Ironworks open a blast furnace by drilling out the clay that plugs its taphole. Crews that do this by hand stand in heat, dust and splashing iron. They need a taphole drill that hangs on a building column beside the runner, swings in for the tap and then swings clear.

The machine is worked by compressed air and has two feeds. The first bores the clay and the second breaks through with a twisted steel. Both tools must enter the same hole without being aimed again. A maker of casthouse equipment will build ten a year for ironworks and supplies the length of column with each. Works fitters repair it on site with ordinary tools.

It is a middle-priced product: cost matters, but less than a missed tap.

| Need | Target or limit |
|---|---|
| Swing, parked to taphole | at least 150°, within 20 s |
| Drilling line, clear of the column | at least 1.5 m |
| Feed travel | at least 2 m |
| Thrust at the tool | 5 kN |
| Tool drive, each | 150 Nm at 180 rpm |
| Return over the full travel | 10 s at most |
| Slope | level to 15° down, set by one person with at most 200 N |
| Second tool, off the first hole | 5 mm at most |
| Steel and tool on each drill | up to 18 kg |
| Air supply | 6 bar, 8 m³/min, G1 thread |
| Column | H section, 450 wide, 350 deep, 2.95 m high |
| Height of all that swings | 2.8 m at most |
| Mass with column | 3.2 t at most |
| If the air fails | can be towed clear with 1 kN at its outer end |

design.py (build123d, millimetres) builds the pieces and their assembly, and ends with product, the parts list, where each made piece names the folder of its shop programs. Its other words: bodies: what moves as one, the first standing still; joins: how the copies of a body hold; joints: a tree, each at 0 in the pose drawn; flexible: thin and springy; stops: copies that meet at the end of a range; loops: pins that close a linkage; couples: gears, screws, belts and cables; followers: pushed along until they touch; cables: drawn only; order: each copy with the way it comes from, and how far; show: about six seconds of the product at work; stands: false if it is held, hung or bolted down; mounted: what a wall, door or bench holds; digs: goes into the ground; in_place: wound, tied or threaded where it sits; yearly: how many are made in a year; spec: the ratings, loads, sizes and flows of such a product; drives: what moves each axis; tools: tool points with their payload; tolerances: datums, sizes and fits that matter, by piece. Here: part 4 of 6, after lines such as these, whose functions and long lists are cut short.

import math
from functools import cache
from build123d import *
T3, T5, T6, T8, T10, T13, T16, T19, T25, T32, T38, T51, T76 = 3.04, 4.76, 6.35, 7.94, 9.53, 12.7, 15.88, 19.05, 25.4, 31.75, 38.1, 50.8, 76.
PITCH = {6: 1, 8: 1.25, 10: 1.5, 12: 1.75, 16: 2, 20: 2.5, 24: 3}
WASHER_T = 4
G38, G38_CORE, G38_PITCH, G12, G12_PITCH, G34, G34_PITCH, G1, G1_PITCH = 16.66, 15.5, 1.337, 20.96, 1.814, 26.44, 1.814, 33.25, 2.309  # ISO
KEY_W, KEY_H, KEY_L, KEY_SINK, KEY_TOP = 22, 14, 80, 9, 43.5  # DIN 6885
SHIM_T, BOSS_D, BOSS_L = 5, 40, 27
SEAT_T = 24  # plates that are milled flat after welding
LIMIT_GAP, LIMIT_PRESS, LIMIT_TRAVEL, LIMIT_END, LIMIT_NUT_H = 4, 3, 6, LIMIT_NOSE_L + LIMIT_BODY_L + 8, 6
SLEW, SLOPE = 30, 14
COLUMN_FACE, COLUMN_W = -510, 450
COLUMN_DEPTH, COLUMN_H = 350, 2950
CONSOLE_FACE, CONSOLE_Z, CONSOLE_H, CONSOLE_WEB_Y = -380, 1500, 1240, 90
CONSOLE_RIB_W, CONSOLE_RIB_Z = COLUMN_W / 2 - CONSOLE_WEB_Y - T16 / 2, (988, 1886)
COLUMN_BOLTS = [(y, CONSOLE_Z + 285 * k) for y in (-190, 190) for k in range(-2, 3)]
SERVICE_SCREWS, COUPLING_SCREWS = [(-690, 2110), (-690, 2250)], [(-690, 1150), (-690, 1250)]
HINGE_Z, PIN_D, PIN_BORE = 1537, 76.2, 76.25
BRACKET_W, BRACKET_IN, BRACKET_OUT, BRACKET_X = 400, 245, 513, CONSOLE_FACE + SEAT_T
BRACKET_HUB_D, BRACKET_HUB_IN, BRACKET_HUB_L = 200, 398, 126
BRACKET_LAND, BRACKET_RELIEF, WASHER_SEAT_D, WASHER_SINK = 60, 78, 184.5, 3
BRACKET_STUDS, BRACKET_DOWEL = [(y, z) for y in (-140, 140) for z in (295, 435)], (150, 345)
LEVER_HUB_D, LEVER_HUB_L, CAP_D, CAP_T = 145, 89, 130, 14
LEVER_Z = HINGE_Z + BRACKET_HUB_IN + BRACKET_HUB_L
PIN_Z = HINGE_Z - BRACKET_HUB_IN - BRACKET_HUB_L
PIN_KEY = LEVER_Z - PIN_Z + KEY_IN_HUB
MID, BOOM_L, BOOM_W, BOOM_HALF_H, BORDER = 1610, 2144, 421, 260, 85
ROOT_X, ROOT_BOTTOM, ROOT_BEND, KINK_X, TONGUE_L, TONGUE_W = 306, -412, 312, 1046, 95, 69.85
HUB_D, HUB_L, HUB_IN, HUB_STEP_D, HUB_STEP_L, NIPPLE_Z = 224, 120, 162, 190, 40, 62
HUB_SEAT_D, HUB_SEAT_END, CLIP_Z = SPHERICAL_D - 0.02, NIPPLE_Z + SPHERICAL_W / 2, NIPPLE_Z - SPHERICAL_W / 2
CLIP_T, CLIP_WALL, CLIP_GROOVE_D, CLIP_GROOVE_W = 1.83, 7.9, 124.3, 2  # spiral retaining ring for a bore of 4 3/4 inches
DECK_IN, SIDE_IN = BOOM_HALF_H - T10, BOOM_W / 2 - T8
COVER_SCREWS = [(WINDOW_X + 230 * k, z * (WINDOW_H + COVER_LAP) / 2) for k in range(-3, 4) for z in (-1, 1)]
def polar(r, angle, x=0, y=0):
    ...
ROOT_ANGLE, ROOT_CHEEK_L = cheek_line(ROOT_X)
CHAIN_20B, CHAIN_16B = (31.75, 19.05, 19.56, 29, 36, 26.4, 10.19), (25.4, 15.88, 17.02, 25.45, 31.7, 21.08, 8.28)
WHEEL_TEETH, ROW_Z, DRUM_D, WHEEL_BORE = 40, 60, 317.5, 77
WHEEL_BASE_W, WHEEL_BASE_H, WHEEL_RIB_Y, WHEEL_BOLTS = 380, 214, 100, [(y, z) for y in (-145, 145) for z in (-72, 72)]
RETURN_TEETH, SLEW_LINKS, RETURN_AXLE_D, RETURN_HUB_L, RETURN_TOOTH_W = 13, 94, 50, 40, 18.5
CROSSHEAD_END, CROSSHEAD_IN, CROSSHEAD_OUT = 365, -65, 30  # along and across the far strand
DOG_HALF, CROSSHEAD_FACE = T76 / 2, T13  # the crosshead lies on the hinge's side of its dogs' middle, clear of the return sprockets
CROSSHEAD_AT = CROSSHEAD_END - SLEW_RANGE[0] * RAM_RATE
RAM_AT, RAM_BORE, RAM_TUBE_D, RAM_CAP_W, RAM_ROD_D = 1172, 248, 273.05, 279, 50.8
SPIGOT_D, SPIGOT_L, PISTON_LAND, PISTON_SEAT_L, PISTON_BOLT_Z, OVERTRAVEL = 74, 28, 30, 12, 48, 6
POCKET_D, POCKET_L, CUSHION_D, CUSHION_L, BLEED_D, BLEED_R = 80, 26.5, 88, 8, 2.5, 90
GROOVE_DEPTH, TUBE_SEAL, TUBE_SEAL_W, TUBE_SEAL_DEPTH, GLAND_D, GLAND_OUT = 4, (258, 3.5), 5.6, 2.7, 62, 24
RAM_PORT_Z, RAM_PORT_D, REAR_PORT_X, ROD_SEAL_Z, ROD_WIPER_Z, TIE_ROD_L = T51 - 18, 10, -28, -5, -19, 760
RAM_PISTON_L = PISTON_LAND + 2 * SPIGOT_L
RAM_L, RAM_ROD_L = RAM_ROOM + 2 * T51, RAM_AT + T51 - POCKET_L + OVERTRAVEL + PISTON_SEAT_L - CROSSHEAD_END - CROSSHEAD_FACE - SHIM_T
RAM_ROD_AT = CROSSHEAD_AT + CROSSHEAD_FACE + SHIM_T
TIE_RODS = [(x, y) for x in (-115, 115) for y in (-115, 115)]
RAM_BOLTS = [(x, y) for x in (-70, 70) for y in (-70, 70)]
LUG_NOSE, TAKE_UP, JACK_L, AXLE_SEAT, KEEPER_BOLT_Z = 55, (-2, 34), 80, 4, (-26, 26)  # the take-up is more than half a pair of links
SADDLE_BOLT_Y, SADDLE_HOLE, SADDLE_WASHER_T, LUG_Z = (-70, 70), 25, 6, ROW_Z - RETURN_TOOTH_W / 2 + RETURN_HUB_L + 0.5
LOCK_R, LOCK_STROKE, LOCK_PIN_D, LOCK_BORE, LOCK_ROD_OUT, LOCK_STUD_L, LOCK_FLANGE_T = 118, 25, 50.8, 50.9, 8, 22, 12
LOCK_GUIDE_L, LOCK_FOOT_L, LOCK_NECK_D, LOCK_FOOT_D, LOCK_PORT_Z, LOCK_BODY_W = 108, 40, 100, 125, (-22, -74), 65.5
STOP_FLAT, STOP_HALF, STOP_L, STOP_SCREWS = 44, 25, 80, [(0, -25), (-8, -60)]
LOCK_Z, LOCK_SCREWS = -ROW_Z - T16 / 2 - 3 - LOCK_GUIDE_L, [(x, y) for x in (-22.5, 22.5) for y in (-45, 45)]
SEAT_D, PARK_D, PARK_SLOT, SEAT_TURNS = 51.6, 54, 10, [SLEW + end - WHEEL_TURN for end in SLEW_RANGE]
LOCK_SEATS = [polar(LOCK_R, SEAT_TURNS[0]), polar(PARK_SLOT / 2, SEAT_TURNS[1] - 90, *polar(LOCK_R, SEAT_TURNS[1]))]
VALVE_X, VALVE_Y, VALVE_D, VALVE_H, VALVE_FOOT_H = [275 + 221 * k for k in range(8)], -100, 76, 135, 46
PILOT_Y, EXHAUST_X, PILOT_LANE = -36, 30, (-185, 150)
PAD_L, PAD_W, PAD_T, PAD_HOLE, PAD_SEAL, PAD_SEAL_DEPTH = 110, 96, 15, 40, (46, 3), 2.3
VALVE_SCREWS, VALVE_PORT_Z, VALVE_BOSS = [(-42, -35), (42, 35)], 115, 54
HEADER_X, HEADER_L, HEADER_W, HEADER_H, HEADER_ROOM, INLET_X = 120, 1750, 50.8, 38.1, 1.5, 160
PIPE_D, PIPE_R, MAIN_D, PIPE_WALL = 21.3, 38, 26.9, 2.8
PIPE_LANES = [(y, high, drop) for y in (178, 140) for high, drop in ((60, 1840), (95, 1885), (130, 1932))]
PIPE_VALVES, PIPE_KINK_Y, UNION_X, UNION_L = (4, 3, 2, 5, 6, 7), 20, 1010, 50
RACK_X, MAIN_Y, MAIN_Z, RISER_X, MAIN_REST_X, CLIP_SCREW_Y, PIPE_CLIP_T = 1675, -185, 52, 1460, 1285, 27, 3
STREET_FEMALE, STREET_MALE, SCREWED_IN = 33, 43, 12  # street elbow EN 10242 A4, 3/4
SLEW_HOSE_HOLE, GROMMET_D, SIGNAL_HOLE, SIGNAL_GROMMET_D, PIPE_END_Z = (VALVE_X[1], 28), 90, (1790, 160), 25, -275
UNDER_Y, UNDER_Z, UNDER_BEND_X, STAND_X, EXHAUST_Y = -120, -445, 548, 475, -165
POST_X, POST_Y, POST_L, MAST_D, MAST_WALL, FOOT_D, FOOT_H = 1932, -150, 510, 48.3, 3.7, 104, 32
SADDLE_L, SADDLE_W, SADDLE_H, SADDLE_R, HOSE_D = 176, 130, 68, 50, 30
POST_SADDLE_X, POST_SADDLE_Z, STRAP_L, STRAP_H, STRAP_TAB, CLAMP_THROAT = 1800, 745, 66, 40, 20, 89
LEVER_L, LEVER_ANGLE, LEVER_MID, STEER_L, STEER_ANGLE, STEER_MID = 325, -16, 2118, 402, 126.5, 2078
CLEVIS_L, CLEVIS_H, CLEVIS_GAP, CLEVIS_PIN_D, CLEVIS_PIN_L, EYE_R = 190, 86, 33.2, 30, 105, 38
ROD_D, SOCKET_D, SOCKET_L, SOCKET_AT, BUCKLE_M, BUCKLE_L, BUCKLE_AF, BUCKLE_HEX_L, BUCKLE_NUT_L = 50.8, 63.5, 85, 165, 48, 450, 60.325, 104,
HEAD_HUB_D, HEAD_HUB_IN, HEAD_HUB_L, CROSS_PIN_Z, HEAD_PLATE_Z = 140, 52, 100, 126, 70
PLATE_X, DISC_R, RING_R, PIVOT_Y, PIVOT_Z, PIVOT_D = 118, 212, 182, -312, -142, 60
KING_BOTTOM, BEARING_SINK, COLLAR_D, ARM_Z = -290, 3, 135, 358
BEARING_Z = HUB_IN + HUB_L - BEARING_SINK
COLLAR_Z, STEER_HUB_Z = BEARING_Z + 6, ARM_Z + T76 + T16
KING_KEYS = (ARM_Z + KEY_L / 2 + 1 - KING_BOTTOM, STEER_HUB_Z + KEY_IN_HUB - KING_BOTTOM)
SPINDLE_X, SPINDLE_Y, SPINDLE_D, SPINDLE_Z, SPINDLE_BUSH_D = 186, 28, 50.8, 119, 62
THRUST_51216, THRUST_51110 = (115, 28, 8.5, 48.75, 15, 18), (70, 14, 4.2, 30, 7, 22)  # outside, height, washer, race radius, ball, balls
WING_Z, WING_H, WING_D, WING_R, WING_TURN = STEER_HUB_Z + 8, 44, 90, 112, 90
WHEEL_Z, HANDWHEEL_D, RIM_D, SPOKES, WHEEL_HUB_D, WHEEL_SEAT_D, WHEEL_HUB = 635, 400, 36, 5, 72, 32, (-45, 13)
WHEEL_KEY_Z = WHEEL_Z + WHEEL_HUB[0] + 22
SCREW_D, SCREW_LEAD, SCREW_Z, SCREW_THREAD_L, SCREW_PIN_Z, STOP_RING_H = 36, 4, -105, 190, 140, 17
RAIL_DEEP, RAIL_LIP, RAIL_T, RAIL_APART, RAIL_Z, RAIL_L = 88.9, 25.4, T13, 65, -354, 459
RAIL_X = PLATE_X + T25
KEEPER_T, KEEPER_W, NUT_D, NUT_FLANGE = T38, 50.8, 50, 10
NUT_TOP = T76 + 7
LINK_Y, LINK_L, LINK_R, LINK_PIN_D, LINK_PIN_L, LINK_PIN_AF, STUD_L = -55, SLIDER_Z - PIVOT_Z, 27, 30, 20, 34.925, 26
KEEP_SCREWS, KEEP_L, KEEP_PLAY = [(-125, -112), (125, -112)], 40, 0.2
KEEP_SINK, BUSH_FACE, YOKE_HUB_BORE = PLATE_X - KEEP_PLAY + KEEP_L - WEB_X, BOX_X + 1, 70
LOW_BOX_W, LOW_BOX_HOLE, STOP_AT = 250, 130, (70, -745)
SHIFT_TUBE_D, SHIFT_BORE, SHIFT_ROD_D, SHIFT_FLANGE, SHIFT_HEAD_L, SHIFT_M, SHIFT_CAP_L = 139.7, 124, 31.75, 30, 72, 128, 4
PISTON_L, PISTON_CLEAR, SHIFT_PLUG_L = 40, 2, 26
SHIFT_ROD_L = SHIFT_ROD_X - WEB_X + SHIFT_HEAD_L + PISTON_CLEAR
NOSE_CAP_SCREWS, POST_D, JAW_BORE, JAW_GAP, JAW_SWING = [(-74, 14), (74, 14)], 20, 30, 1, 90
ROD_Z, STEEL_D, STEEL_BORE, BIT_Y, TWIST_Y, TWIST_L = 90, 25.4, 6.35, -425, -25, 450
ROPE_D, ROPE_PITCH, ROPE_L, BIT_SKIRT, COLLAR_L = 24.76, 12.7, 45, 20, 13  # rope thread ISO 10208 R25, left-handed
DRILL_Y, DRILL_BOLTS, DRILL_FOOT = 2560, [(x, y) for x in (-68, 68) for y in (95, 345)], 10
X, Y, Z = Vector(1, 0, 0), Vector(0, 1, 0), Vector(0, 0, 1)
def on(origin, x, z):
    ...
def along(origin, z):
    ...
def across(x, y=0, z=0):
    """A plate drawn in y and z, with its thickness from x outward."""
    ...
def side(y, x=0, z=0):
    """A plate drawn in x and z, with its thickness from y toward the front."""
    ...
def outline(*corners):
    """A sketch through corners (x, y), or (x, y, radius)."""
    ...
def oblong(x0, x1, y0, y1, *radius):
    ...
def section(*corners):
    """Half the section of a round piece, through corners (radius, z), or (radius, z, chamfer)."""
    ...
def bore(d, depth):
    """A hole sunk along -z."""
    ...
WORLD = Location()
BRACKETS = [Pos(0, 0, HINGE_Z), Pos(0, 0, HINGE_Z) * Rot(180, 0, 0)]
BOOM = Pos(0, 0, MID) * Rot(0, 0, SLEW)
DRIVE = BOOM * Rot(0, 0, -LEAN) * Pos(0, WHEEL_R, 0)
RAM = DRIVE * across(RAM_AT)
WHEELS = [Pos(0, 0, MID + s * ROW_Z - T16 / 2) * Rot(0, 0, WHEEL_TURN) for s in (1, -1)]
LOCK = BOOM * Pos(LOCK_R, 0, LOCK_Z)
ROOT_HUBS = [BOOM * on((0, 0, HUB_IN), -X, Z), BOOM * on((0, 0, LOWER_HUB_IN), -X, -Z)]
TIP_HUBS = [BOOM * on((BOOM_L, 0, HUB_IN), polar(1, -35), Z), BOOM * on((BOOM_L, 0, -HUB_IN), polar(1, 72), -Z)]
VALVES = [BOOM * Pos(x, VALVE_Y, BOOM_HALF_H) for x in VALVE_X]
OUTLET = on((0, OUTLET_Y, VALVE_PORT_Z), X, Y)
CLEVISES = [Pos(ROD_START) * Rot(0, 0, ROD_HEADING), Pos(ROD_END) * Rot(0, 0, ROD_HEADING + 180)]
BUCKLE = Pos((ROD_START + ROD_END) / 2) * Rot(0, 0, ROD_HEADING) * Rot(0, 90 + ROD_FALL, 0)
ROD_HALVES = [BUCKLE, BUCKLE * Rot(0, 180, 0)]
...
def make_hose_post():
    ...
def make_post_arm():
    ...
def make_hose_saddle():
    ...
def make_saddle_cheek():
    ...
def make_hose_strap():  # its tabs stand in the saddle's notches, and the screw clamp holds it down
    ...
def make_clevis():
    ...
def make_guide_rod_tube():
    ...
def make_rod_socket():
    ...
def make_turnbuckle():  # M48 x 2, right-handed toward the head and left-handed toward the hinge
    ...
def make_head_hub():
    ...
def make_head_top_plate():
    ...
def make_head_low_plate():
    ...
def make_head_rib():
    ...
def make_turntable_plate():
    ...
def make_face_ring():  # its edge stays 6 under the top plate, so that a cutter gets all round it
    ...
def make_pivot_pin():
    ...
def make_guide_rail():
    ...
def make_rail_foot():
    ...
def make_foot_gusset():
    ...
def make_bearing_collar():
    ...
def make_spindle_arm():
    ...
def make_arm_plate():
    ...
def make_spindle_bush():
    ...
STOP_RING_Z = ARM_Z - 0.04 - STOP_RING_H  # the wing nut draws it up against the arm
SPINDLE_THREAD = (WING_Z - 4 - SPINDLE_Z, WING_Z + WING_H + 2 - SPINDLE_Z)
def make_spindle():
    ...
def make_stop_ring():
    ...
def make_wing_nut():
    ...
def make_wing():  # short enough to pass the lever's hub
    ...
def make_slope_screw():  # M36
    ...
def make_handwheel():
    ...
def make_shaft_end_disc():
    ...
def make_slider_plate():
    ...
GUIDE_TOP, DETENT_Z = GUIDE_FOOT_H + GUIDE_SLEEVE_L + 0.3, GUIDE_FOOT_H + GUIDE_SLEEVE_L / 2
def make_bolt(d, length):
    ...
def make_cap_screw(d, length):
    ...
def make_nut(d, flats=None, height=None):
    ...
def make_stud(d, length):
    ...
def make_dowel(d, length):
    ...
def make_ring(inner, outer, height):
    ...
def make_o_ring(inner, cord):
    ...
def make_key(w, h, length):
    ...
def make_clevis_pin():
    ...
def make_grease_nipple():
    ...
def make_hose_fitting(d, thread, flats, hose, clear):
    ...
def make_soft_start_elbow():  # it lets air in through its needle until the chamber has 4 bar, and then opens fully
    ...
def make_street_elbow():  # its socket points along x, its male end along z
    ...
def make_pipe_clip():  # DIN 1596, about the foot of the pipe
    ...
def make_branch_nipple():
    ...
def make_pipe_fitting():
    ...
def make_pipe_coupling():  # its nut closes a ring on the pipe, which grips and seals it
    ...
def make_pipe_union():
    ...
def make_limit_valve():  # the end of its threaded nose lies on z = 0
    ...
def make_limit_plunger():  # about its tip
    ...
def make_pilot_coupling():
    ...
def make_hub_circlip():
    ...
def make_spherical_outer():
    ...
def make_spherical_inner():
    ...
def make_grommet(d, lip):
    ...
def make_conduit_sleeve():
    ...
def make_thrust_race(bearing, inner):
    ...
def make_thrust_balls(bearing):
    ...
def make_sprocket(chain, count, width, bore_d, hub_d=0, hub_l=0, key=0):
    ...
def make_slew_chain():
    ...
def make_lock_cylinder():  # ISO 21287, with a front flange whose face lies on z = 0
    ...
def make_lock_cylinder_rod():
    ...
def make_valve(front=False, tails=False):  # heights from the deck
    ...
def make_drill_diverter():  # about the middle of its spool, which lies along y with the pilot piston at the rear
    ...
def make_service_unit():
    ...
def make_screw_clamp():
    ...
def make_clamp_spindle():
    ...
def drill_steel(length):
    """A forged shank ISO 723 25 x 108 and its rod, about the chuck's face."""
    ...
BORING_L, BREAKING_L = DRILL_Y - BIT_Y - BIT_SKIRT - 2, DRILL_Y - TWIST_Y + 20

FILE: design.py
@cache
def make_boring_rod():
    with BuildPart() as p:
        drill_steel(BORING_L)
        revolve(Pos(0, 0, -BORING_L) * section((0, 0), (ROPE_D / 2, 0), (ROPE_D / 2, -ROPE_L - 2, 2), (0, -ROPE_L - 2)), Axis.Z)
        for s in (-1, 1):  # spanner flats
            extrude(Plane.XZ * oblong(s * 11, s * STEEL_D, 20 - BORING_L, 55 - BORING_L), STEEL_D, both=True, mode=Mode.SUBTRACT)
        Hole(STEEL_BORE / 2)
    return p.part


@cache
def make_cross_bit():
    with BuildPart() as p:
        revolve(section((0, -BIT_SKIRT), (16.5, -BIT_SKIRT, 2), (16.5, 10), (27.5, 32), (27.5, 42), (0, 46)), Axis.Z)
        with BuildSketch(Plane.XY.offset(8)):
            with PolarLocations(33, 4, 45):
                Rectangle(24, 24, rotation=45)
        extrude(amount=60, mode=Mode.SUBTRACT)
        for turn in (0, 90, 180, 270):
            extrude(Rot(0, 0, turn) * (Plane.YZ.offset(9) * outline((0, 42), (10, 32), (10, 50), (-10, 50), (-10, 32))), 22, mode=Mode.SUBTRACT)
        with Locations(along((0, 0, -BIT_SKIRT), -Z)):  # the rod's end strikes the floor of the socket
            bore(ROPE_D, ROPE_L)
        Hole(3)
    return p.part


@cache
def make_breaking_rod():
    lead, turns, r = 108, 3.75, STEEL_D / 2
    with BuildPart() as p:
        drill_steel(BREAKING_L)
        with BuildSketch(mode=Mode.PRIVATE) as flutes:
            Circle(r - 0.1)
            with Locations((0, r), (0, -r)):
                Circle(8.3, mode=Mode.SUBTRACT)
        add(Solid.extrude_linear_with_rotation(Pos(0, 0, -BREAKING_L) * flutes.sketch_local.face(), (0, 0, -BREAKING_L), (0, 0, -lead * turns), 360 * turns))
        with Locations(along((0, 0, -BREAKING_L - lead * turns), -Z)):
            Cone(r, 2, DRILL_Y - TWIST_Y + TWIST_L - BREAKING_L - lead * turns, align=(Align.CENTER, Align.CENTER, Align.MIN))
    return p.part


# ---- Words for the product ----

def copies(*names):
    """Copies by name; "Pin-1..3" stands for Pin-1, Pin-2 and Pin-3."""
    runs = [(piece, *map(int, numbers.split(".."))) for piece, numbers in (name.rsplit("-", 1) for name in names)]
    return [f"{run[0]}-{k}" for run in runs for k in range(run[1], run[-1] + 1)]


def spot(frame, x=0, y=0, z=0):
    return [round(c, 3) for c in (frame * Pos(x, y, z)).position]


def way(frame, direction):
    return [round(c, 6) for c in (frame * Pos(direction)).position - frame.position]


def put(name, frame=WORLD, *moves):
    """A step of the assembly, with the moves that lead away from its place."""
    step = {"put": [name] if name[0] == "@" else copies(*name.split(", "))}
    if len(moves) == 1:
        return {**step, "from": way(frame, moves[0].normalized()), "travel": round(moves[0].length)}
    return {**step, "path": [way(frame, move) for move in moves]} if moves else step


def group(name, *steps):
    return {"group": name, "steps": list(steps)}


def joint(name, kind, on_body, frame, axis, limits=None, **more):
    return {"name": name, "type": kind, "on": on_body, "moves": name, "at": spot(frame), "axis": way(frame, axis), **({"range": list(limits)} if limits else {}), **more}


def thread(d, pitch, start, end, male=True, **more):
    ends = [[0, 0, e] if isinstance(e, (int, float)) else list(e) for e in (start, end)]
    return {"male": male, "d": d, "pitch": pitch, "from": ends[0], "to": ends[1], **more}


def made(material, finish, *names):
    return {name: {"folder": name.lower().replace(" ", "_"), "material": material, "finish": finish, **({"threads": THREADS[name]} if name in THREADS else {})} for name in names}


def bought(name, material, grams, finish="steel", *threads):
    return {"bought": name, "material": material, "grams": grams, "finish": finish, **({"threads": list(threads)} if threads else {})}


def hose(d, *runs):
    """A hose through points, run by run: (body, frame, points)."""
    bodies, spots = zip(*[(body, Vector(spot(frame, *p))) for body, frame, points in runs for p in points])
    legs = [(b - a).normalized() for a, b in zip(spots, spots[1:])]
    ways = [(a + b).normalized() for a, b in zip(legs[:1] + legs, legs + legs[-1:])]
    return {"d": d, "finish": "black rubber", "through": [[body, list(s), [round(c, 3) for c in w]] for body, s, w in zip(bodies, spots, ways)]}


def pilot_tube(k):
    """From the conduit's mouth, up the near wall and along it, into the foot of a valve."""
    x, (y, z), rise = VALVE_X[k], PILOT_LANE, 1262 + 7 * (k - 4)
    toward, z = math.copysign(1, x - rise), z + 7 * min(k, 7 - k)
    lane = [(rise + toward * 50, y, z)] * (abs(x - rise) > 150) + [(rise + toward * 100, y, z), (x - toward * 160, y, z)] * (abs(x - rise) > 280)
    lane += [(x - toward * 45, y + 8, z + 5)] if k else [(ROOT_X + T19 + 25, y + 15, z), (ROOT_X - 5, y + 15, z + 3)]
    return hose(4, ("boom", BOOM, [UNDER_PIPE[-1], (1200, UNDER_Y - 3, -234), (rise - 10, -160, -170), (rise, y, -80), (rise, y, z - 55), *lane,
                                   (x, VALVE_Y + PILOT_Y - 4, 215), (x, VALVE_Y + PILOT_Y, BOOM_HALF_H + PAD_T)]))


def slider_at(slope):
    y, z = polar(LINK_Y - PIVOT_Y, slope - SLOPE)
    return z + math.sqrt(LINK_L ** 2 - (LINK_Y - PIVOT_Y - y) ** 2) - LINK_L


THREADS = {
    "Turnbuckle": [thread(BUCKLE_M, 2, 110, BUCKLE_L / 2), thread(BUCKLE_M, 2, -110, -BUCKLE_L / 2, left=True)],
    "Right rod socket": [thread(BUCKLE_M, 2, 0, SOCKET_L - 13, False)],
    "Left rod socket": [thread(BUCKLE_M, 2, 0, SOCKET_L - 13, False, left=True)],
    "Spindle": [thread(48, 2, *SPINDLE_THREAD)],
    "Wing nut": [thread(48, 2, 0, WING_H, False)],
    "Slope screw": [thread(SCREW_D, SCREW_LEAD, 0, SCREW_THREAD_L)],
    "Slope nut": [thread(SCREW_D, SCREW_LEAD, -NUT_FLANGE, NUT_TOP, False)],
    "Shift head": [thread(SHIFT_M, 2, SHIFT_FLANGE + 4, 48)],
    "Shift tube": [thread(SHIFT_M, 2, 0, 19, False)],
    "Shift rod": [thread(20, PITCH[20], -STUD_L, -4), thread(20, PITCH[20], SHIFT_ROD_L + 5, SHIFT_ROD_L + 36)],
    "Shift piston": [thread(20, PITCH[20], 0, PISTON_L, False)],
    "Lock pin": [thread(12, 1.25, 0, LOCK_STUD_L + 3, False)],
    "Inlet socket": [thread(G1, G1_PITCH, 0, 24, False)],
    "Guide post": [thread(16, PITCH[16], GUIDE_TOP + 3.15, GUIDE_TOP + 16)],
    "Console face": [thread(24, PITCH[24], *[(y, HINGE_Z - CONSOLE_Z + s * z, t) for t in (0, SEAT_T)], False) for y, z in BRACKET_STUDS for s in (1, -1)],
    "Ram rear cap": [thread(16, PITCH[16], (x, y, 0), (x, y, T51), False) for x, y in TIE_RODS],
    "Yoke web": [thread(16, PITCH[16], (*at, KEEP_SINK * (at != STOP_AT)), (*at, T19), False) for at in (STOP_AT, *KEEP_SCREWS)],
    "Drill air pipe": [thread(G34, G34_PITCH, 0, SCREWED_IN + 5), thread(G34, G34_PITCH, MAIN_L, MAIN_L - SCREWED_IN - 5)],
    "Cradle end": [thread(16, PITCH[16], (*STOP_AT, 0), (*STOP_AT, T16), False)],
    "Threaded boss": [thread(20, PITCH[20], 0, BOSS_L, False)],
    "Link pin": [thread(20, PITCH[20], -STUD_L, -4)],
    "Slider keeper": [thread(20, PITCH[20], (SPINDLE_Y - LINK_Y, 0, -KEEPER_T), (SPINDLE_Y - LINK_Y, 0, 0), False)],
    "Return lug": [thread(16, PITCH[16], (-LUG_NOSE, 0, T25 / 2), (TAKE_UP[0] - RETURN_AXLE_D / 2, 0, T25 / 2), False)],
}
HAND = ("inner", "outer")
PIPES = ("Shift out", "Inner feed", "Inner return", "Shift in", "Outer feed", "Outer return")
JAWS = [f"{n} {hand} jaw" for n in HAND for hand in ("right", "left")]
JAW_AXES = [-Z, Z] * 2
DETENTS = list(zip([f"{n} latch" for n in HAND], copies("Detent ball-1..2"), copies("Boring drill-1", "Breaking drill-1")))
SIGNALS = list(zip(("locked", "carrier out", "inner back", "outer back"), ("boom", *["carrier"] * 3), copies("Limit plunger-1..4"), copies("Lock pin-1", "Cradle end-1", "Carriage plate-1..2")))


def feed_steps(k):
    """One feed, built on the bench."""
    f, n, tool = FEEDS[k], HAND[k], ("Boring", "Breaking")[k]

    def its(name, count=1, part=None):
        return f"{name}-{k * count + part}" if part else f"{name}-{k * count + 1}..{k * count + count}"

    return [
        group(f"{n} fork", put(its("Idler fork")), put(its("Tension sleeve"), f, -Y * 50), put(its("Fork strip", 2), f, Z * 50)),
        group(f"{n} idler", put(its("Idler sprocket")), put(f"{its('Idler outer ring')}, {its('Idler inner ring')}", f, X * 50),
              put(its("Idler spacer", 2, 1), f, -X * 50), put(its("Idler spacer", 2, 2), f, X * 50)),
        group(f"{n} tensioner", put(f"@{n} fork"), put(f"@{n} idler", f, Y * 150), put(its("Idler axle"), f, X * 150)),
        group(f"{n} nose", put(its("Nose cover")), put(its("Guide post", 2), f, Z * 50), put(its("Jaw stop", 4), f, Z * 50),
              *[put(f"Grease nipple-{14 + j}", GUIDES[j], X * 50) for j in (2 * k, 2 * k + 1)]),
        *[group(f"{n} jaw {j}", put(its("Guide sleeve", 2, j)), put(its("Guide jaw", 2, j), f, Y * 60)) for j in (1, 2)],
        group(f"{n} carriage", put(its("Carriage plate")), put(its("Carriage dog"), f, -Z * 50), put(f"Grease nipple-{18 + 2 * k}..{19 + 2 * k}", f, Z * 50)),
        group(f"{n} latch", put(its("Rod latch")), put(its("Latch arm", 2, 1), f, -X * 50), put(its("Latch arm", 2, 2), f, X * 50)),
        group(f"{n} beam", put(its("Left channel")), put(its("Beam spacer", 10), f, X * 100), put(its("Anchor plate"), f, X * 100), put(its("Right channel"), f, X * 100),
              *[put("Stay rod-1", f, Y * 2600)] * k, put(its("Feed stop", 4), f, Z * 50),
              *[put(its("Beam pad", 4, j), f, X * (32 if j < 3 else -32), -Z * 50) for j in range(1, 5)], put(its("Nose plate"), f, -Y * 50), put(its("Motor plate"), f, Y * 50)),
        group(f"{n} feed", put(f"@{n} beam"), put(f"@{n} tensioner", f, Z * 200), put(its("Tension bolt"), f, -Y * 100, Z * 150), put(its("Strip bolt", 4), f, Z * 50),
              put(f"@{n} nose", f, Z * 50), put(its("Nose bolt", 4), f, Z * 150), put(its("Nose screw", 2), f, Z * 150),
              put(f"{its('Feed motor')}, {its('Motor shaft')}", f, Y * 500), put(its("Motor bolt", 4), f, -Y * 50, Z * 200),
              put(its("Drive sprocket"), f, -X * 200), put(f"Shaft end disc-{k + 2}", f, -X * 150), put(f"Shaft end bolt with thread lock-{k + 2}", f, -X * 150),
              put(its("Carriage gib", 2, 1), f, X * 18.5, Z * 100), put(its("Carriage gib", 2, 2), f, -X * 18.5, Z * 100),
              put(its("Feed keeper"), f, Z * 100), {**put(its("Feed chain")), "in_place": "wound"},
              put(f"@{n} carriage", f, Z * 150), put(its("Gib washer", 4), f, Z * 100), put(its("Gib bolt", 4), f, Z * 100), put(its("Feed keeper bolt", 2), f, Z * 100),
              put(f"{tool} drill-1, {tool} chuck-1", f, Z * 200), *[put(its("Drill bolt with thread lock", 4, j), f, Z * 26, X * x) for j, (x, _) in enumerate(DRILL_BOLTS, 1)],
              put(f"{tool} rod-1", f, -Y * 130, Z * 200), *[put("Cross bit-1", f, -Y * 100)] * (not k), put(f"@{n} latch", f, Z * 200),
              put(its("Latch screw", 2, 1), f, -X * 100), put(its("Latch screw", 2, 2), f, X * 100),
              *[{**put(f"@{n} jaw {j + 1}", f, Z * 150), "turn": {"at": spot(GUIDES[2 * k + j]), "axis": way(f, JAW_AXES[j]), "angle": JAW_SWING}} for j in (0, 1)], put(its("Dome nut", 2), f, Z * 50),
              put(f"{its('Detent')}, {its('Detent ball')}", PLUNGERS[k], -Z * 30), *[put(f"{its('Jaw latch', 2, j)}, {its('Jaw latch pin', 2, j)}", f, Y * 30) for j in (1, 2)],
              put(f"Limit nut-{k + 3}", f, Z * 30, -X * 150), put(f"Limit valve-{k + 3}, Limit plunger-{k + 3}", f, Y * 80)),
    ]


WELDS = {
    "Column web-1": ["Column flange-1", "Column back-1"],
    "Console back-1": ["Console web-1..2", "Console rib-1..4"],
    "Console web-1": ["Console rib-1..2"],
    "Console web-2": ["Console rib-3..4"],
    "Console face-1": ["Console web-1..2", "Console rib-1..4"],
    "Bracket rib-1": ["Bracket base-1", "Bracket shelf-1", "Bracket hub-1"],
    "Bracket rib-2": ["Bracket base-2", "Bracket shelf-2", "Bracket hub-2"],
    "Bracket shelf-1": ["Bracket base-1", "Bracket hub-1"],
    "Bracket shelf-2": ["Bracket base-2", "Bracket hub-2"],
    "Wheel base-1": ["Wheel rib-1..4"],
    "Wheel web-1": ["Wheel base-1", "Wheel rib-1..4", "Wheel drum-1"],
    "Wheel drum-1": ["Chain wheel-1..2"],
    "Chain wheel-1": ["Seat cap-1..2"],
    "Chain wheel-2": ["Slew stop-1"],
    "Lever hub-1": ["Fixed lever-1", "Bracket hub-1"],
    "Steering hub-1": ["Steering lever-1"],
    "Bottom deck-1": ["Root diaphragm-1", "Tip diaphragm-1", "Ram saddle-1", "Near side-1", "Far side-1", "Bottom border-1..2", "Root hub-2", "Tip hub-2",
        "Lower root cheek-1..2", "Right tip cheek-2", "Left tip cheek-1", "Shift out pipe-1", "Inner feed pipe-1", "Inner return pipe-1", "Shift in pipe-1",
        "Outer feed pipe-1", "Outer return pipe-1", "Pipe hanger-1", "Pilot conduit-1", "Exhaust pipe-1"],
    "Lock shelf-1": ["Lock guide-1", "Root diaphragm-1", "Lower root cheek-1..2"],
    "Near side-1": ["Root diaphragm-1", "Tip diaphragm-1", "Top border-1", "Bottom border-1", "Upper root cheek-1", "Lower root cheek-1", "Right tip cheek-1",
        "Left tip cheek-1", "Tip strap-1", "Root tongue-1"],
    "Far side-1": ["Root diaphragm-1", "Tip diaphragm-1", "Top border-2", "Bottom border-2", "Upper root cheek-2", "Lower root cheek-2", "Right tip cheek-2",
        "Left tip cheek-2", "Tip strap-2"],
    "Air header-1": ["Header end-1..2"],
    "Top deck-1": ["Root diaphragm-1", "Tip diaphragm-1", "Near side-1", "Far side-1", "Air header-1", "Top border-1..2", "Root hub-1", "Tip hub-1",
        "Upper root cheek-1..2", "Right tip cheek-1", "Left tip cheek-2", "Inlet socket-1", "Pipe post-1", "Pipe rest-1", "Shift out pipe-1", "Inner feed pipe-1",
        "Inner return pipe-1", "Shift in pipe-1", "Outer feed pipe-1", "Outer return pipe-1", "Post foot-1", "Hose post-1", "Valve pad-1..8"],
    "Top border-1": ["Upper root cheek-1"],
    "Top border-2": ["Upper root cheek-2"],
    "Bottom border-1": ["Lower root cheek-1"],
    "Bottom border-2": ["Lower root cheek-2"],
    "Root hub-1": ["Upper root cheek-1..2"],
    "Root hub-2": ["Lower root cheek-1..2"],
    "Right tip cheek-1": ["Top border-1", "Tip hub-1", "Tip strap-1"],
    "Right tip cheek-2": ["Bottom border-2", "Tip hub-2", "Tip strap-2"],
    "Left tip cheek-1": ["Bottom border-1", "Tip hub-2", "Tip strap-1"],
    "Left tip cheek-2": ["Top border-2", "Tip hub-1", "Tip strap-2"],
    "Ram front cap-1": ["Return lug-1..2"],
    "Crosshead-1": ["Slew dog-1..2"],
    "Pipe post-1": ["Shift in pipe-1", "Outer feed pipe-1"],
    "Pipe hanger-1": ["Pilot conduit-1"],
    "Hose post-1": ["Post foot-1", "Post arm-1"],
    "Hose mast-1": ["Mast foot-1", "Hose saddle-2", "Saddle cheek-2"],
    "Hose saddle-1": ["Post arm-1", "Saddle cheek-1"],
    "Hose saddle-2": ["Saddle cheek-2"],
    "Guide rod tube-1": ["Clevis-1", "Right rod socket-1"],
    "Guide rod tube-2": ["Clevis-2", "Left rod socket-1"],
    "Head hub-1": ["Head rib-1"],
    "Head hub-2": ["Head low plate-1"],
    "Turntable plate-1": ["Head top plate-1", "Head low plate-1", "Face ring-1", "Guide rail-1..2", "Rail foot-1", "Foot gusset-1"],
    "Head top plate-1": ["Mast foot-1", "Hose mast-1", "Head hub-1", "Head rib-1", "Guide rail-1..2"],
    "Rail foot-1": ["Guide rail-1..2", "Foot gusset-1"],
    "Spindle arm-1": ["Arm plate-1"],
    "Wing nut-1": ["Wing-1..2"],
    "Slider plate-1": ["Nut carrier-1"],
    "Yoke web-1": ["Yoke rim-1", "Yoke hub-1", "Threaded boss-1", "Yoke box side-1..2", "Yoke box cap-1", "Yoke top rib-1", "Yoke middle rib-1", "Yoke shelf-1",
        "Yoke long rib-1..2", "Yoke gusset-1", "Yoke low box-1", "Cradle arm-1..2"],
    "Yoke rim-1": ["Yoke top rib-1", "Yoke middle rib-1", "Yoke shelf-1", "Cradle arm-1"],
    "Yoke box side-1": ["Yoke box cap-1", "Yoke top rib-1", "Yoke middle rib-1"],
    "Yoke box cap-1": ["Yoke hub-1", "Yoke box side-2"],
    "Yoke shelf-1": ["Yoke gusset-1", "Yoke low box-1"],
    "Yoke long rib-1": ["Yoke top rib-1", "Yoke middle rib-1"],
    "Yoke long rib-2": ["Yoke middle rib-1", "Yoke shelf-1"],
    "Cradle floor-1": ["Yoke web-1", "Yoke low box-1", "Cradle arm-1..2", "Cradle end-1"],
    "Cradle end-1": ["Cradle arm-1..2"],
    "Inner cheek-1": ["Carrier sleeve-1..2", "Beam seat-1..2"],
    "Carrier sleeve-1": ["Beam seat-1"],
    "Carrier sleeve-2": ["Beam seat-2"],
    "Chain skid-1": ["Beam seat-1..2"],
    "Chain skid-2": ["Beam seat-1..2"],
    "Outer cheek-1": ["Carrier sleeve-1..2", "Beam seat-1..2"],
    "Shift tube-1": ["Shift cap-1"],
    "Left channel-1": ["Beam spacer-1..10", "Anchor plate-1", "Beam pad-1..2", "Feed stop-1", "Feed stop-3", "Nose plate-1", "Motor plate-1"],
    "Left channel-2": ["Beam spacer-11..20", "Anchor plate-2", "Beam pad-5..6", "Feed stop-5", "Feed stop-7", "Nose plate-2", "Motor plate-2"],
    "Right channel-1": ["Beam spacer-1..10", "Anchor plate-1", "Beam pad-3..4", "Feed stop-2", "Feed stop-4", "Nose plate-1", "Motor plate-1"],
    "Right channel-2": ["Beam spacer-11..20", "Anchor plate-2", "Beam pad-7..8", "Feed stop-6", "Feed stop-8", "Nose plate-2", "Motor plate-2"],
    "Stay rod-1": ["Beam spacer-11..20"],
    "Idler fork-1": ["Tension sleeve-1", "Fork strip-1..2"],
    "Idler fork-2": ["Tension sleeve-2", "Fork strip-3..4"],
    "Nose cover-1": ["Guide post-1..2"],
    "Nose cover-2": ["Guide post-3..4"],
    "Guide sleeve-1": ["Guide jaw-1"],
    "Guide sleeve-2": ["Guide jaw-2"],
    "Guide sleeve-3": ["Guide jaw-3"],
    "Guide sleeve-4": ["Guide jaw-4"],
    "Carriage plate-1": ["Carriage dog-1"],
    "Carriage plate-2": ["Carriage dog-2"],
    "Rod latch-1": ["Latch arm-1..2"],
    "Rod latch-2": ["Latch arm-3..4"],
}
PRESSED = [("Hub outer ring-1..4", "Root hub-1..2, Tip hub-1..2"), ("Ram gland-1", "Ram front cap-1"), ("Return bush-1..2", "Return sprocket-1..2"), ("Bracket dowel-1..2", "Console face-1, Console face-1"),
           ("Pivot pin-1", "Turntable plate-1"), ("Cross pin-1..2", "Head hub-1..2"), ("Spindle bush-1", "Spindle arm-1"), ("Slope nut-1", "Nut carrier-1"),
           ("Screw pin-1, Ring pin-1", "Spindle-1, Spindle-1"), ("Yoke bush-1", "Yoke hub-1"), ("Carrier bush-1..4", "Carrier sleeve-1..2, Carrier sleeve-1..2"),
           ("Idler outer ring-1..2", "Idler sprocket-1..2"), ("Idler axle-1..2", "Idler fork-1..2"),
           ("Cushion seal-1..2", "Ram front cap-1, Ram rear cap-1"), ("Kingpin-1", "Steering hub-1"), ("Shift bush-1", "Shift head-1"), ("Pilot conduit-1", "Conduit sleeve-1"),
           *[(f"Jaw stop-{j}, Jaw stop-{j + 4}", "Nose cover-1..2") for j in range(1, 5)]]


if __name__ == "__main__":
    assembly = Compound(children=[
        side(T16 / 2) * make_column_web(),  # Column web-1
        across(COLUMN_FACE - T25) * make_column_flange(),  # Column flange-1
        across(COLUMN_FACE - COLUMN_DEPTH) * make_column_back(),  # Column back-1
        SERVICE * make_service_unit(),  # Service unit-1
        COUPLING * make_pilot_coupling(),  # Pilot coupling-1
        *[along((x, T16 / 2 + 8, z), Y) * make_bolt(10, 20) for x, z in SERVICE_SCREWS + COUPLING_SCREWS],  # Service bolt
        across(COLUMN_FACE, 0, CONSOLE_Z) * make_console_back(),  # Console back-1
        *[side(s * CONSOLE_WEB_Y + T16 / 2, COLUMN_FACE + T19, CONSOLE_Z) * make_console_web() for s in (-1, 1)],  # Console web
        *[Pos(COLUMN_FACE + T19, s * (COLUMN_W - CONSOLE_RIB_W) / 2, z - T19 / 2) * make_console_rib() for s in (-1, 1) for z in CONSOLE_RIB_Z],  # Console rib
        across(CONSOLE_FACE - SEAT_T, 0, CONSOLE_Z) * make_console_face(),  # Console face-1
        *[along((COLUMN_FACE - T25, y, z), -X) * make_bolt(24, 80) for y, z in COLUMN_BOLTS],  # Column bolt
        *[across(COLUMN_FACE + T19, y, z) * make_ring(25, 44, WASHER_T) for y, z in COLUMN_BOLTS],  # Column washer
        *[across(COLUMN_FACE + T19 + WASHER_T, y, z) * make_nut(24) for y, z in COLUMN_BOLTS],  # Column nut
        *[b * across(CONSOLE_FACE - SEAT_T + 85, y, z) * make_stud(24, 85) for b in BRACKETS for y, z in BRACKET_STUDS],  # Bracket stud
        *[b * across(CONSOLE_FACE - 22, *BRACKET_DOWEL) * make_dowel(12, 45) for b in BRACKETS],  # Bracket dowel
        *[b * across(CONSOLE_FACE) * make_bracket_base() for b in BRACKETS],  # Bracket base
        *[b * side(T19 / 2) * make_bracket_rib() for b in BRACKETS],  # Bracket rib
        *[b * Pos(0, 0, BRACKET_OUT - T25) * make_bracket_shelf() for b in BRACKETS],  # Bracket shelf
        *[b * Pos(0, 0, BRACKET_HUB_IN) * make_bracket_hub() for b in BRACKETS],  # Bracket hub
        *[b * across(BRACKET_X, y, z) * make_ring(25, 44, WASHER_T) for b in BRACKETS for y, z in BRACKET_STUDS],  # Bracket washer
        *[b * across(BRACKET_X + WASHER_T, y, z) * make_nut(24) for b in BRACKETS for y, z in BRACKET_STUDS],  # Bracket nut
        across(CONSOLE_FACE, 0, MID) * make_wheel_base(),  # Wheel base-1
        Pos(0, 0, MID - T38 / 2) * make_wheel_web(),  # Wheel web-1
        *[Pos(0, 0, MID) * Rot(a, 0, 0) * side(s * WHEEL_RIB_Y + T13 / 2, BRACKET_X, T38 / 2) * make_wheel_rib() for a in (0, 180) for s in (-1, 1)],  # Wheel rib
        Pos(0, 0, MID - ROW_Z + T16 / 2) * make_wheel_drum(),  # Wheel drum-1
        *[wheel * make_chain_wheel() for wheel in WHEELS],  # Chain wheel
        *[WHEELS[0] * Pos(*at, T16) * make_seat_cap() for at in LOCK_SEATS],  # Seat cap
        WHEELS[1] * Rot(0, 0, SEAT_TURNS[0]) * Pos(LOCK_R, -STOP_FLAT, -T16) * make_slew_stop(),  # Slew stop-1
        *[across(BRACKET_X, y, MID + z) * make_ring(25, 44, WASHER_T) for y, z in WHEEL_BOLTS],  # Wheel washer
        *[across(BRACKET_X + WASHER_T, y, MID + z) * make_bolt(24, 55) for y, z in WHEEL_BOLTS],  # Wheel bolt
        Pos(0, 0, HINGE_Z - BRACKET_HUB_IN - WASHER_SINK) * make_thrust_washer(),  # Thrust washer-1
        HINGE_PIN * Pos(0, 0, PIN_Z) * make_hinge_pin(),  # Hinge pin-1
        HINGE_PIN * Pos(PIN_D / 2 - KEY_SINK, 0, PIN_Z + PIN_KEY) * make_key(KEY_W, KEY_H, KEY_L),  # Hinge key-1
        HINGE_PIN * Pos(0, 0, LEVER_Z) * make_lever_hub(),  # Lever hub-1
        HINGE_PIN * Pos(0, 0, LEVER_MID - T32 / 2) * make_fixed_lever(),  # Fixed lever-1
        *[cap * make_pin_cap() for cap in PIN_CAPS],  # Pin cap

        *[cap * Pos(0, 0, CAP_T) * make_bolt(24, 45) for cap in PIN_CAPS],  # Pin bolt

        BOOM * make_bottom_deck(),  # Bottom deck-1
        BOOM * across(ROOT_X) * make_root_diaphragm(),  # Root diaphragm-1
        DRIVE * across(RAM_AT + RAM_L) * make_tip_diaphragm(),  # Tip diaphragm-1
        RAM * make_ram_saddle(),  # Ram saddle-1
        BOOM * Pos(0, 0, LOCK_Z + LOCK_FOOT_L) * make_lock_shelf(),  # Lock shelf-1
        LOCK * make_lock_guide(),  # Lock guide-1
        BOOM * side(-SIDE_IN) * make_near_side(),  # Near side-1
        BOOM * side(BOOM_W / 2) * make_far_side(),  # Far side-1
        HEADER * make_air_header(),  # Air header-1
        *[HEADER * Pos(0, 0, z) * make_header_end() for z in (-T5, HEADER_L)],  # Header end
        BOOM * Pos(0, 0, DECK_IN) * make_top_deck(),  # Top deck-1
        *[BOOM * side(y) * make_top_border() for y in (-BOOM_W / 2, BOOM_W / 2 + T10)],  # Top border
        *[BOOM * side(y) * make_bottom_border() for y in (-BOOM_W / 2, BOOM_W / 2 + T10)],  # Bottom border
        *[hub * make_root_hub() for hub in ROOT_HUBS],  # Root hub
        *[hub * make_tip_hub() for hub in TIP_HUBS],  # Tip hub
        *[cheek * make_upper_root_cheek() for cheek in ROOT_CHEEKS],  # Upper root cheek
        *[cheek * make_lower_root_cheek() for cheek in ROOT_CHEEKS],  # Lower root cheek
        BOOM * on((ROOT_X, T10 / 2 / polar(1, ROOT_ANGLE)[0] - BOOM_W / 2, 0), polar(1, 90 - ROOT_ANGLE), polar(1, 180 - ROOT_ANGLE)) * make_root_tongue(),  # Root tongue-1
        *[cheek * make_right_tip_cheek() for cheek in TIP_CHEEKS],  # Right tip cheek
        *[cheek * make_left_tip_cheek() for cheek in TIP_CHEEKS],  # Left tip cheek
        *[cheek * make_tip_strap() for cheek in TIP_CHEEKS],  # Tip strap
        *[hub * Pos(0, 0, NIPPLE_Z) * make_spherical_outer() for hub in ROOT_HUBS + TIP_HUBS],  # Hub outer ring
        *[hub * Pos(0, 0, NIPPLE_Z) * make_spherical_inner() for hub in ROOT_HUBS + TIP_HUBS],  # Hub inner ring
        *[hub * Pos(0, 0, CLIP_Z - CLIP_T - 0.05) * make_hub_circlip() for hub in ROOT_HUBS + TIP_HUBS],  # Hub circlip
        *[place * make_grease_nipple() for place in NIPPLES],  # Grease nipple
        BOOM * side(BOOM_W / 2 + T5) * make_access_cover(),  # Access cover-1
        *[BOOM * along((x, BOOM_W / 2 + T5, z), Y) * make_bolt(8, 16) for x, z in COVER_SCREWS],  # Cover bolt

        RAM_CAPS[0] * make_ram_front_cap(),  # Ram front cap-1
        RAM_CAPS[1] * make_ram_rear_cap(),  # Ram rear cap-1
        *[RETURN * Pos(0, 0, z) * make_return_lug() for z in (LUG_Z, -LUG_Z - T25)],  # Return lug
        RAM * make_ram_gland(),  # Ram gland-1
        RAM * Pos(0, 0, ROD_SEAL_Z) * make_o_ring(50, 4),  # Ram rod seal-1
        RAM * Pos(0, 0, ROD_WIPER_Z) * make_ring(50, 58, 5),  # Ram wiper-1
        *[cap * Pos(0, 0, T51 - GROOVE_DEPTH - TUBE_SEAL_DEPTH / 2) * make_o_ring(*TUBE_SEAL) for cap in RAM_CAPS],  # Ram tube seal
        *[cap * Pos(0, 0, T51 - CUSHION_L) * make_ring(SPIGOT_D - 0.4, CUSHION_D + 0.3, CUSHION_L) for cap in RAM_CAPS],  # Cushion seal
        RAM * Pos(0, 0, T51 - GROOVE_DEPTH) * make_ram_tube(),  # Ram tube-1
        *[RAM * along((x, y, RAM_L - TIE_ROD_L), -Z) * make_stud(16, TIE_ROD_L) for x, y in TIE_RODS],  # Tie rod
        *[RAM * along((x, y, 0), -Z) * make_nut(16) for x, y in TIE_RODS],  # Tie nut
        PISTON * make_ram_piston(),  # Ram piston-1
        PISTON * Pos(0, 0, RAM_PISTON_L / 2) * make_o_ring(236, 7),  # Ram piston seal-1
        PISTON * Pos(0, 0, PISTON_SEAT_L + 1.2) * make_o_ring(30, 3),  # Piston bolt seal-1
        PISTON * Pos(0, 0, PISTON_BOLT_Z) * make_bolt(24, 70),  # Piston bolt-1
        DRIVE * across(RAM_ROD_AT) * make_ram_rod(),  # Ram rod-1
        *[place * make_setting_shim() for place in (DRIVE * across(RAM_ROD_AT - SHIM_T), END_WASHERS[0] * Pos(0, 0, -SHIM_T), *[BOOM * Pos(*at, -RAM_CAP_W / 2 - SHIM_T) for at in SADDLE_BOLTS])],  # Setting shim
        DRIVE * across(CROSSHEAD_AT - DOG_HALF) * make_crosshead(),  # Crosshead-1
        *[DRIVE * Pos(CROSSHEAD_AT, 0, s * ROW_Z - T16 / 2) * make_slew_dog() for s in (1, -1)],  # Slew dog
        DRIVE * along((CROSSHEAD_AT - DOG_HALF, 0, 0), -X) * make_bolt(24, 90),  # Crosshead bolt-1
        DRIVE * across(CROSSHEAD_AT - T38 / 2) * make_slew_keeper(),  # Slew keeper-1
        *[DRIVE * along((CROSSHEAD_AT, CROSSHEAD_OUT + 12, z), Y) * make_bolt(10, 25) for z in KEEPER_BOLT_Z],  # Slew keeper bolt
        *[place * make_sprocket(CHAIN_20B, RETURN_TEETH, RETURN_TOOTH_W, 55, 80, RETURN_HUB_L) for place in RETURNS],  # Return sprocket
        *[place * Pos(0, 0, -RETURN_TOOTH_W / 2) * make_ring(RETURN_AXLE_D + 0.05, 55, RETURN_HUB_L) for place in RETURNS],  # Return bush
        RETURN * Pos(0, 0, RETURN_TOOTH_W / 2 + 0.1 - ROW_Z) * make_return_spacer(),  # Return spacer-1
        RETURN_AXLE * make_return_axle(),  # Return axle-1
        *[jack * Pos(0, 0, JACK_L - LUG_NOSE + RETURN_AXLE_D / 2 - AXLE_SEAT) * make_bolt(16, JACK_L) for jack in JACKS],  # Jack bolt
        *[jack * make_nut(16, height=8) for jack in JACKS],  # Jack nut
        *[RAM * Pos(x, y, RAM_L + T19) * make_bolt(16, 40) for x, y in RAM_BOLTS],  # Ram bolt
        *[BOOM * along((x, y, -BOOM_HALF_H), -Z) * make_ring(17, 40, SADDLE_WASHER_T) for x, y in SADDLE_BOLTS],  # Saddle washer
        *[BOOM * along((x, y, -BOOM_HALF_H - SADDLE_WASHER_T), -Z) * make_bolt(16, 150) for x, y in SADDLE_BOLTS],  # Saddle bolt
        *[place * make_soft_start_elbow() for place in RAM_PORTS],  # Ram elbow
        *[DRIVE * Pos(0, 0, s * ROW_Z) * make_slew_chain() for s in (1, -1)],  # Slew chain
        LOCK * make_lock_cylinder(),  # Lock cylinder-1
        LOCK * make_lock_cylinder_rod(),  # Lock cylinder rod-1
        LOCK * Pos(0, 0, LOCK_ROD_OUT) * make_lock_pin(),  # Lock pin-1
        *[LOCK * along((x, y, -LOCK_FLANGE_T), -Z) * make_cap_screw(8, 25) for x, y in LOCK_SCREWS],  # Lock screw
        *[place * make_limit_valve() for place in LIMITS],  # Limit valve
        *[place * Pos(0, 0, -LIMIT_GAP) * make_limit_plunger() for place in LIMITS],  # Limit plunger
        *[place * Pos(0, 0, z - LIMIT_GAP) * make_nut(12, height=LIMIT_NUT_H) for place, z in zip(LIMITS, LIMIT_NUT_Z)],  # Limit nut

        DECK * Pos(INLET_X, VALVE_Y, 0) * make_inlet_socket(),  # Inlet socket-1
        DECK * Pos(INLET_X, VALVE_Y, 24) * make_hose_fitting(G1, 16, 41, 38, 22),  # Inlet fitting-1
        DECK * Pos(*SLEW_HOSE_HOLE) * make_grommet(GROMMET_D, 5),  # Hose grommet-1
        BOOM * Pos(*SIGNAL_HOLE, -DECK_IN) * make_grommet(SIGNAL_GROMMET_D, 2),  # Signal grommet-1
        *[valve * make_valve_pad() for valve in VALVES],  # Valve pad
        *[valve * Pos(0, 0, PAD_T - PAD_SEAL_DEPTH / 2) * make_o_ring(*PAD_SEAL) for valve in VALVES],  # Valve seal
        VALVES[0] * make_valve(front=True),  # Drill valve-1
        VALVES[1] * make_valve(tails=True),  # Slew valve-1
        *[valve * make_valve() for valve in VALVES[2:]],  # Line valve
        *[valve * OUTLET * make_pipe_coupling() for valve in VALVES[2:]],  # Pipe coupling
        *[valve * Pos(x, y, VALVE_FOOT_H) * make_cap_screw(8, 45) for valve in VALVES for x, y in VALVE_SCREWS],  # Valve screw
        DECK * Pos(RACK_X, PIPE_LANES[3][0] - (PIPE_D + T32) / 2, 0) * make_pipe_post(),  # Pipe post-1
        DECK * across(MAIN_REST_X, MAIN_Y) * make_pipe_rest(),  # Pipe rest-1
        DECK * make_valve_pipe(0),  # Shift out pipe-1
        DECK * make_inner_feed_bend(),  # Inner feed bend-1
        DECK * across(UNION_X, *UNION_LANE) * make_pipe_union(),  # Pipe union-1
        DECK * make_inner_feed_pipe(),  # Inner feed pipe-1
        DECK * make_valve_pipe(2),  # Inner return pipe-1
        DECK * make_shift_in_pipe(),  # Shift in pipe-1
        DECK * make_valve_pipe(4),  # Outer feed pipe-1
        DECK * make_valve_pipe(5),  # Outer return pipe-1
        BRANCH * make_branch_nipple(),  # Branch nipple-1
        STREET_ELBOWS[0] * across(STREET_FEMALE - SCREWED_IN) * make_drill_air_pipe(),  # Drill air pipe-1
        *[place * make_street_elbow() for place in STREET_ELBOWS],  # Street elbow
        PIPE_CLIP * make_pipe_clip(),  # Pipe clip-1
        PIPE_CLIP * Pos(0, CLIP_SCREW_Y, PIPE_CLIP_T) * make_cap_screw(6, 16),  # Clip screw-1
        DIVERTER * make_drill_diverter(),  # Drill diverter-1
        *[BOOM * along((x, y, PIPE_END_Z), -Z) * make_pipe_fitting() for x, y in PIPE_DROPS],  # Pipe fitting
        BOOM * side(UNDER_Y + T13 / 2, STAND_X) * make_pipe_hanger(),  # Pipe hanger-1
        BOOM * make_pilot_conduit(),  # Pilot conduit-1
        BOOM * along(UNDER_PIPE[0], Y) * make_conduit_sleeve(),  # Conduit sleeve-1
        BOOM * along(EXHAUST_PIPE[1], Vector(EXHAUST_PIPE[0]) - Vector(EXHAUST_PIPE[1])) * make_exhaust_pipe(),  # Exhaust pipe-1
        DECK * Pos(POST_X, POST_Y, 0) * make_post_foot(),  # Post foot-1
        HEAD * Pos(*MAST[0]) * make_mast_foot(),  # Mast foot-1
        DECK * Pos(POST_X, POST_Y, 0) * make_hose_post(),  # Hose post-1
        BOOM * side(POST_Y + T13 / 2, POST_SADDLE_X + SADDLE_L / 2, POST_SADDLE_Z) * make_post_arm(),  # Post arm-1
        HEAD * make_hose_mast(),  # Hose mast-1
        *[saddle * make_hose_saddle() for saddle in SADDLES],  # Hose saddle
        *[saddle * side(T5 - SADDLE_W / 2) * make_saddle_cheek() for saddle in SADDLES],  # Saddle cheek
        *[saddle * Pos(0, 0, SADDLE_H) * Rot(0, 0, 90) * make_hose_strap() for saddle in SADDLES],  # Hose strap
        *[place * make_screw_clamp() for place in CLAMPS],  # Screw clamp
        *[place * Pos(CLAMP_THROAT, 0, 0) * make_clamp_spindle() for place in CLAMPS],  # Clamp spindle

        *[clevis * side(T76 / 2) * make_clevis() for clevis in CLEVISES[::-1]],  # Clevis
        *[half * Pos(0, 0, SOCKET_AT + SOCKET_L) * make_guide_rod_tube() for half in ROD_HALVES],  # Guide rod tube
        ROD_HALVES[0] * Pos(0, 0, SOCKET_AT) * make_rod_socket(),  # Right rod socket-1
        ROD_HALVES[1] * Pos(0, 0, SOCKET_AT) * make_rod_socket(),  # Left rod socket-1
        BUCKLE * make_turnbuckle(),  # Turnbuckle-1
        ROD_HALVES[0] * Pos(0, 0, SOCKET_AT - BUCKLE_NUT_L) * make_nut(BUCKLE_M, 60, BUCKLE_NUT_L),  # Right lock nut-1
        ROD_HALVES[1] * Pos(0, 0, SOCKET_AT - BUCKLE_NUT_L) * make_nut(BUCKLE_M, 60, BUCKLE_NUT_L),  # Left lock nut-1
        *[clevis * Pos(0, 0, CLEVIS_H / 2) * make_clevis_pin() for clevis in CLEVISES],  # Clevis pin
        *[clevis * along((0, 0, -CLEVIS_H / 2), -Z) * make_ring(25, 44, WASHER_T) for clevis in CLEVISES],  # Clevis washer
        *[clevis * along((0, 0, -CLEVIS_H / 2 - WASHER_T), -Z) * make_nut(24, height=12) for clevis in CLEVISES],  # Clevis nut

        KINGPIN * Pos(0, 0, KING_BOTTOM) * make_kingpin(),  # Kingpin-1
        *[KINGPIN * Rot(a, 0, 0) * Pos(0, 0, HEAD_HUB_IN) * make_head_hub() for a in (0, 180)],  # Head hub
        *[KINGPIN * across(-HEAD_HUB_D / 2, 0, s * CROSS_PIN_Z) * make_dowel(20, HEAD_HUB_D) for s in (1, -1)],  # Cross pin
        TURNTABLE * make_turntable_plate(),  # Turntable plate-1
        HEAD * Pos(0, 0, HEAD_PLATE_Z) * make_head_top_plate(),  # Head top plate-1
        HEAD * Pos(0, 0, -HEAD_PLATE_Z - T19) * make_head_low_plate(),  # Head low plate-1
        HEAD * Rot(0, 0, -39) * side(T13 / 2, 0, HEAD_PLATE_Z + T19) * make_head_rib(),  # Head rib-1
        HEAD * across(RAIL_X, PIVOT_Y, PIVOT_Z) * make_face_ring(),  # Face ring-1
        *[HEAD * on((RAIL_X + RAIL_DEEP, SPINDLE_Y + s * RAIL_APART / 2, RAIL_Z + RAIL_L * (s > 0)), -X, -s * Z) * make_guide_rail() for s in (-1, 1)],  # Guide rail
        HEAD * Pos(RAIL_X, SPINDLE_Y, RAIL_Z - T19) * make_rail_foot(),  # Rail foot-1
        HEAD * side(SPINDLE_Y + T13 / 2, RAIL_X, RAIL_Z - T19) * make_foot_gusset(),  # Foot gusset-1
        TURNTABLE * make_pivot_pin(),  # Pivot pin-1
        HEAD * Pos(0, 0, BEARING_Z) * make_thrust_race(THRUST_51216, 82),  # Housing washer-1
        HEAD * Pos(0, 0, BEARING_Z + 14) * make_thrust_balls(THRUST_51216),  # Ball cage-1
        HEAD * along((0, 0, BEARING_Z + 28), -Z) * make_thrust_race(THRUST_51216, 80),  # Shaft washer-1
        HEAD * Pos(0, 0, COLLAR_Z) * make_bearing_collar(),  # Bearing collar-1
        *[KINGPIN * Pos(PIN_D / 2 - KEY_SINK, 0, KING_BOTTOM + z) * make_key(KEY_W, KEY_H, KEY_L) for z in KING_KEYS],  # Kingpin key
        KINGPIN * Pos(0, 0, ARM_Z) * make_spindle_arm(),  # Spindle arm-1
        KINGPIN * Pos(0, 0, ARM_Z + T76) * make_arm_plate(),  # Arm plate-1
        KINGPIN * Pos(0, 0, STEER_HUB_Z) * make_steering_hub(),  # Steering hub-1
        KINGPIN * Pos(0, 0, STEER_MID - MID - T32 / 2) * make_steering_lever(),  # Steering lever-1

        SPINDLE * Pos(0, 0, ARM_Z) * make_spindle_bush(),  # Spindle bush-1
        SPINDLE * Pos(0, 0, SPINDLE_Z) * make_spindle(),  # Spindle-1
        SPINDLE * Pos(0, 0, STOP_RING_Z) * make_stop_ring(),  # Stop ring-1
        SPINDLE * across(-35, 0, STOP_RING_Z + STOP_RING_H / 2) * make_dowel(10, 70),  # Ring pin-1
        SPINDLE * Pos(0, 0, WING_Z - THRUST_51110[1]) * make_thrust_race(THRUST_51110, 52),  # Spindle housing washer-1
        SPINDLE * Pos(0, 0, WING_Z - THRUST_51110[1] / 2) * make_thrust_balls(THRUST_51110),  # Spindle ball cage-1
        SPINDLE * along((0, 0, WING_Z), -Z) * make_thrust_race(THRUST_51110, 50),  # Spindle shaft washer-1
        SPINDLE * Pos(0, 0, WING_Z) * make_wing_nut(),  # Wing nut-1
        *[SPINDLE * along((s * WING_D / 2, 0, WING_Z + WING_H / 2), s * X) * make_wing() for s in (-1, 1)],  # Wing
        SPINDLE * Pos(0, 0, SCREW_Z) * make_slope_screw(),  # Slope screw-1
        SPINDLE * across(-25, 0, SCREW_PIN_Z) * make_dowel(10, 50),  # Screw pin-1
        SPINDLE * Pos(WHEEL_SEAT_D / 2 - 5, 0, WHEEL_KEY_Z) * make_key(10, 8, 32),  # Handwheel key-1
        SPINDLE * Pos(0, 0, WHEEL_Z) * make_handwheel(),  # Handwheel-1
        *[place * make_shaft_end_disc() for place in SHAFT_ENDS],  # Shaft end disc
        *[place * Pos(0, 0, 5) * make_bolt(12, 25) for place in SHAFT_ENDS],  # Shaft end bolt with thread lock
        SLIDER * make_slider_plate(),  # Slider plate-1
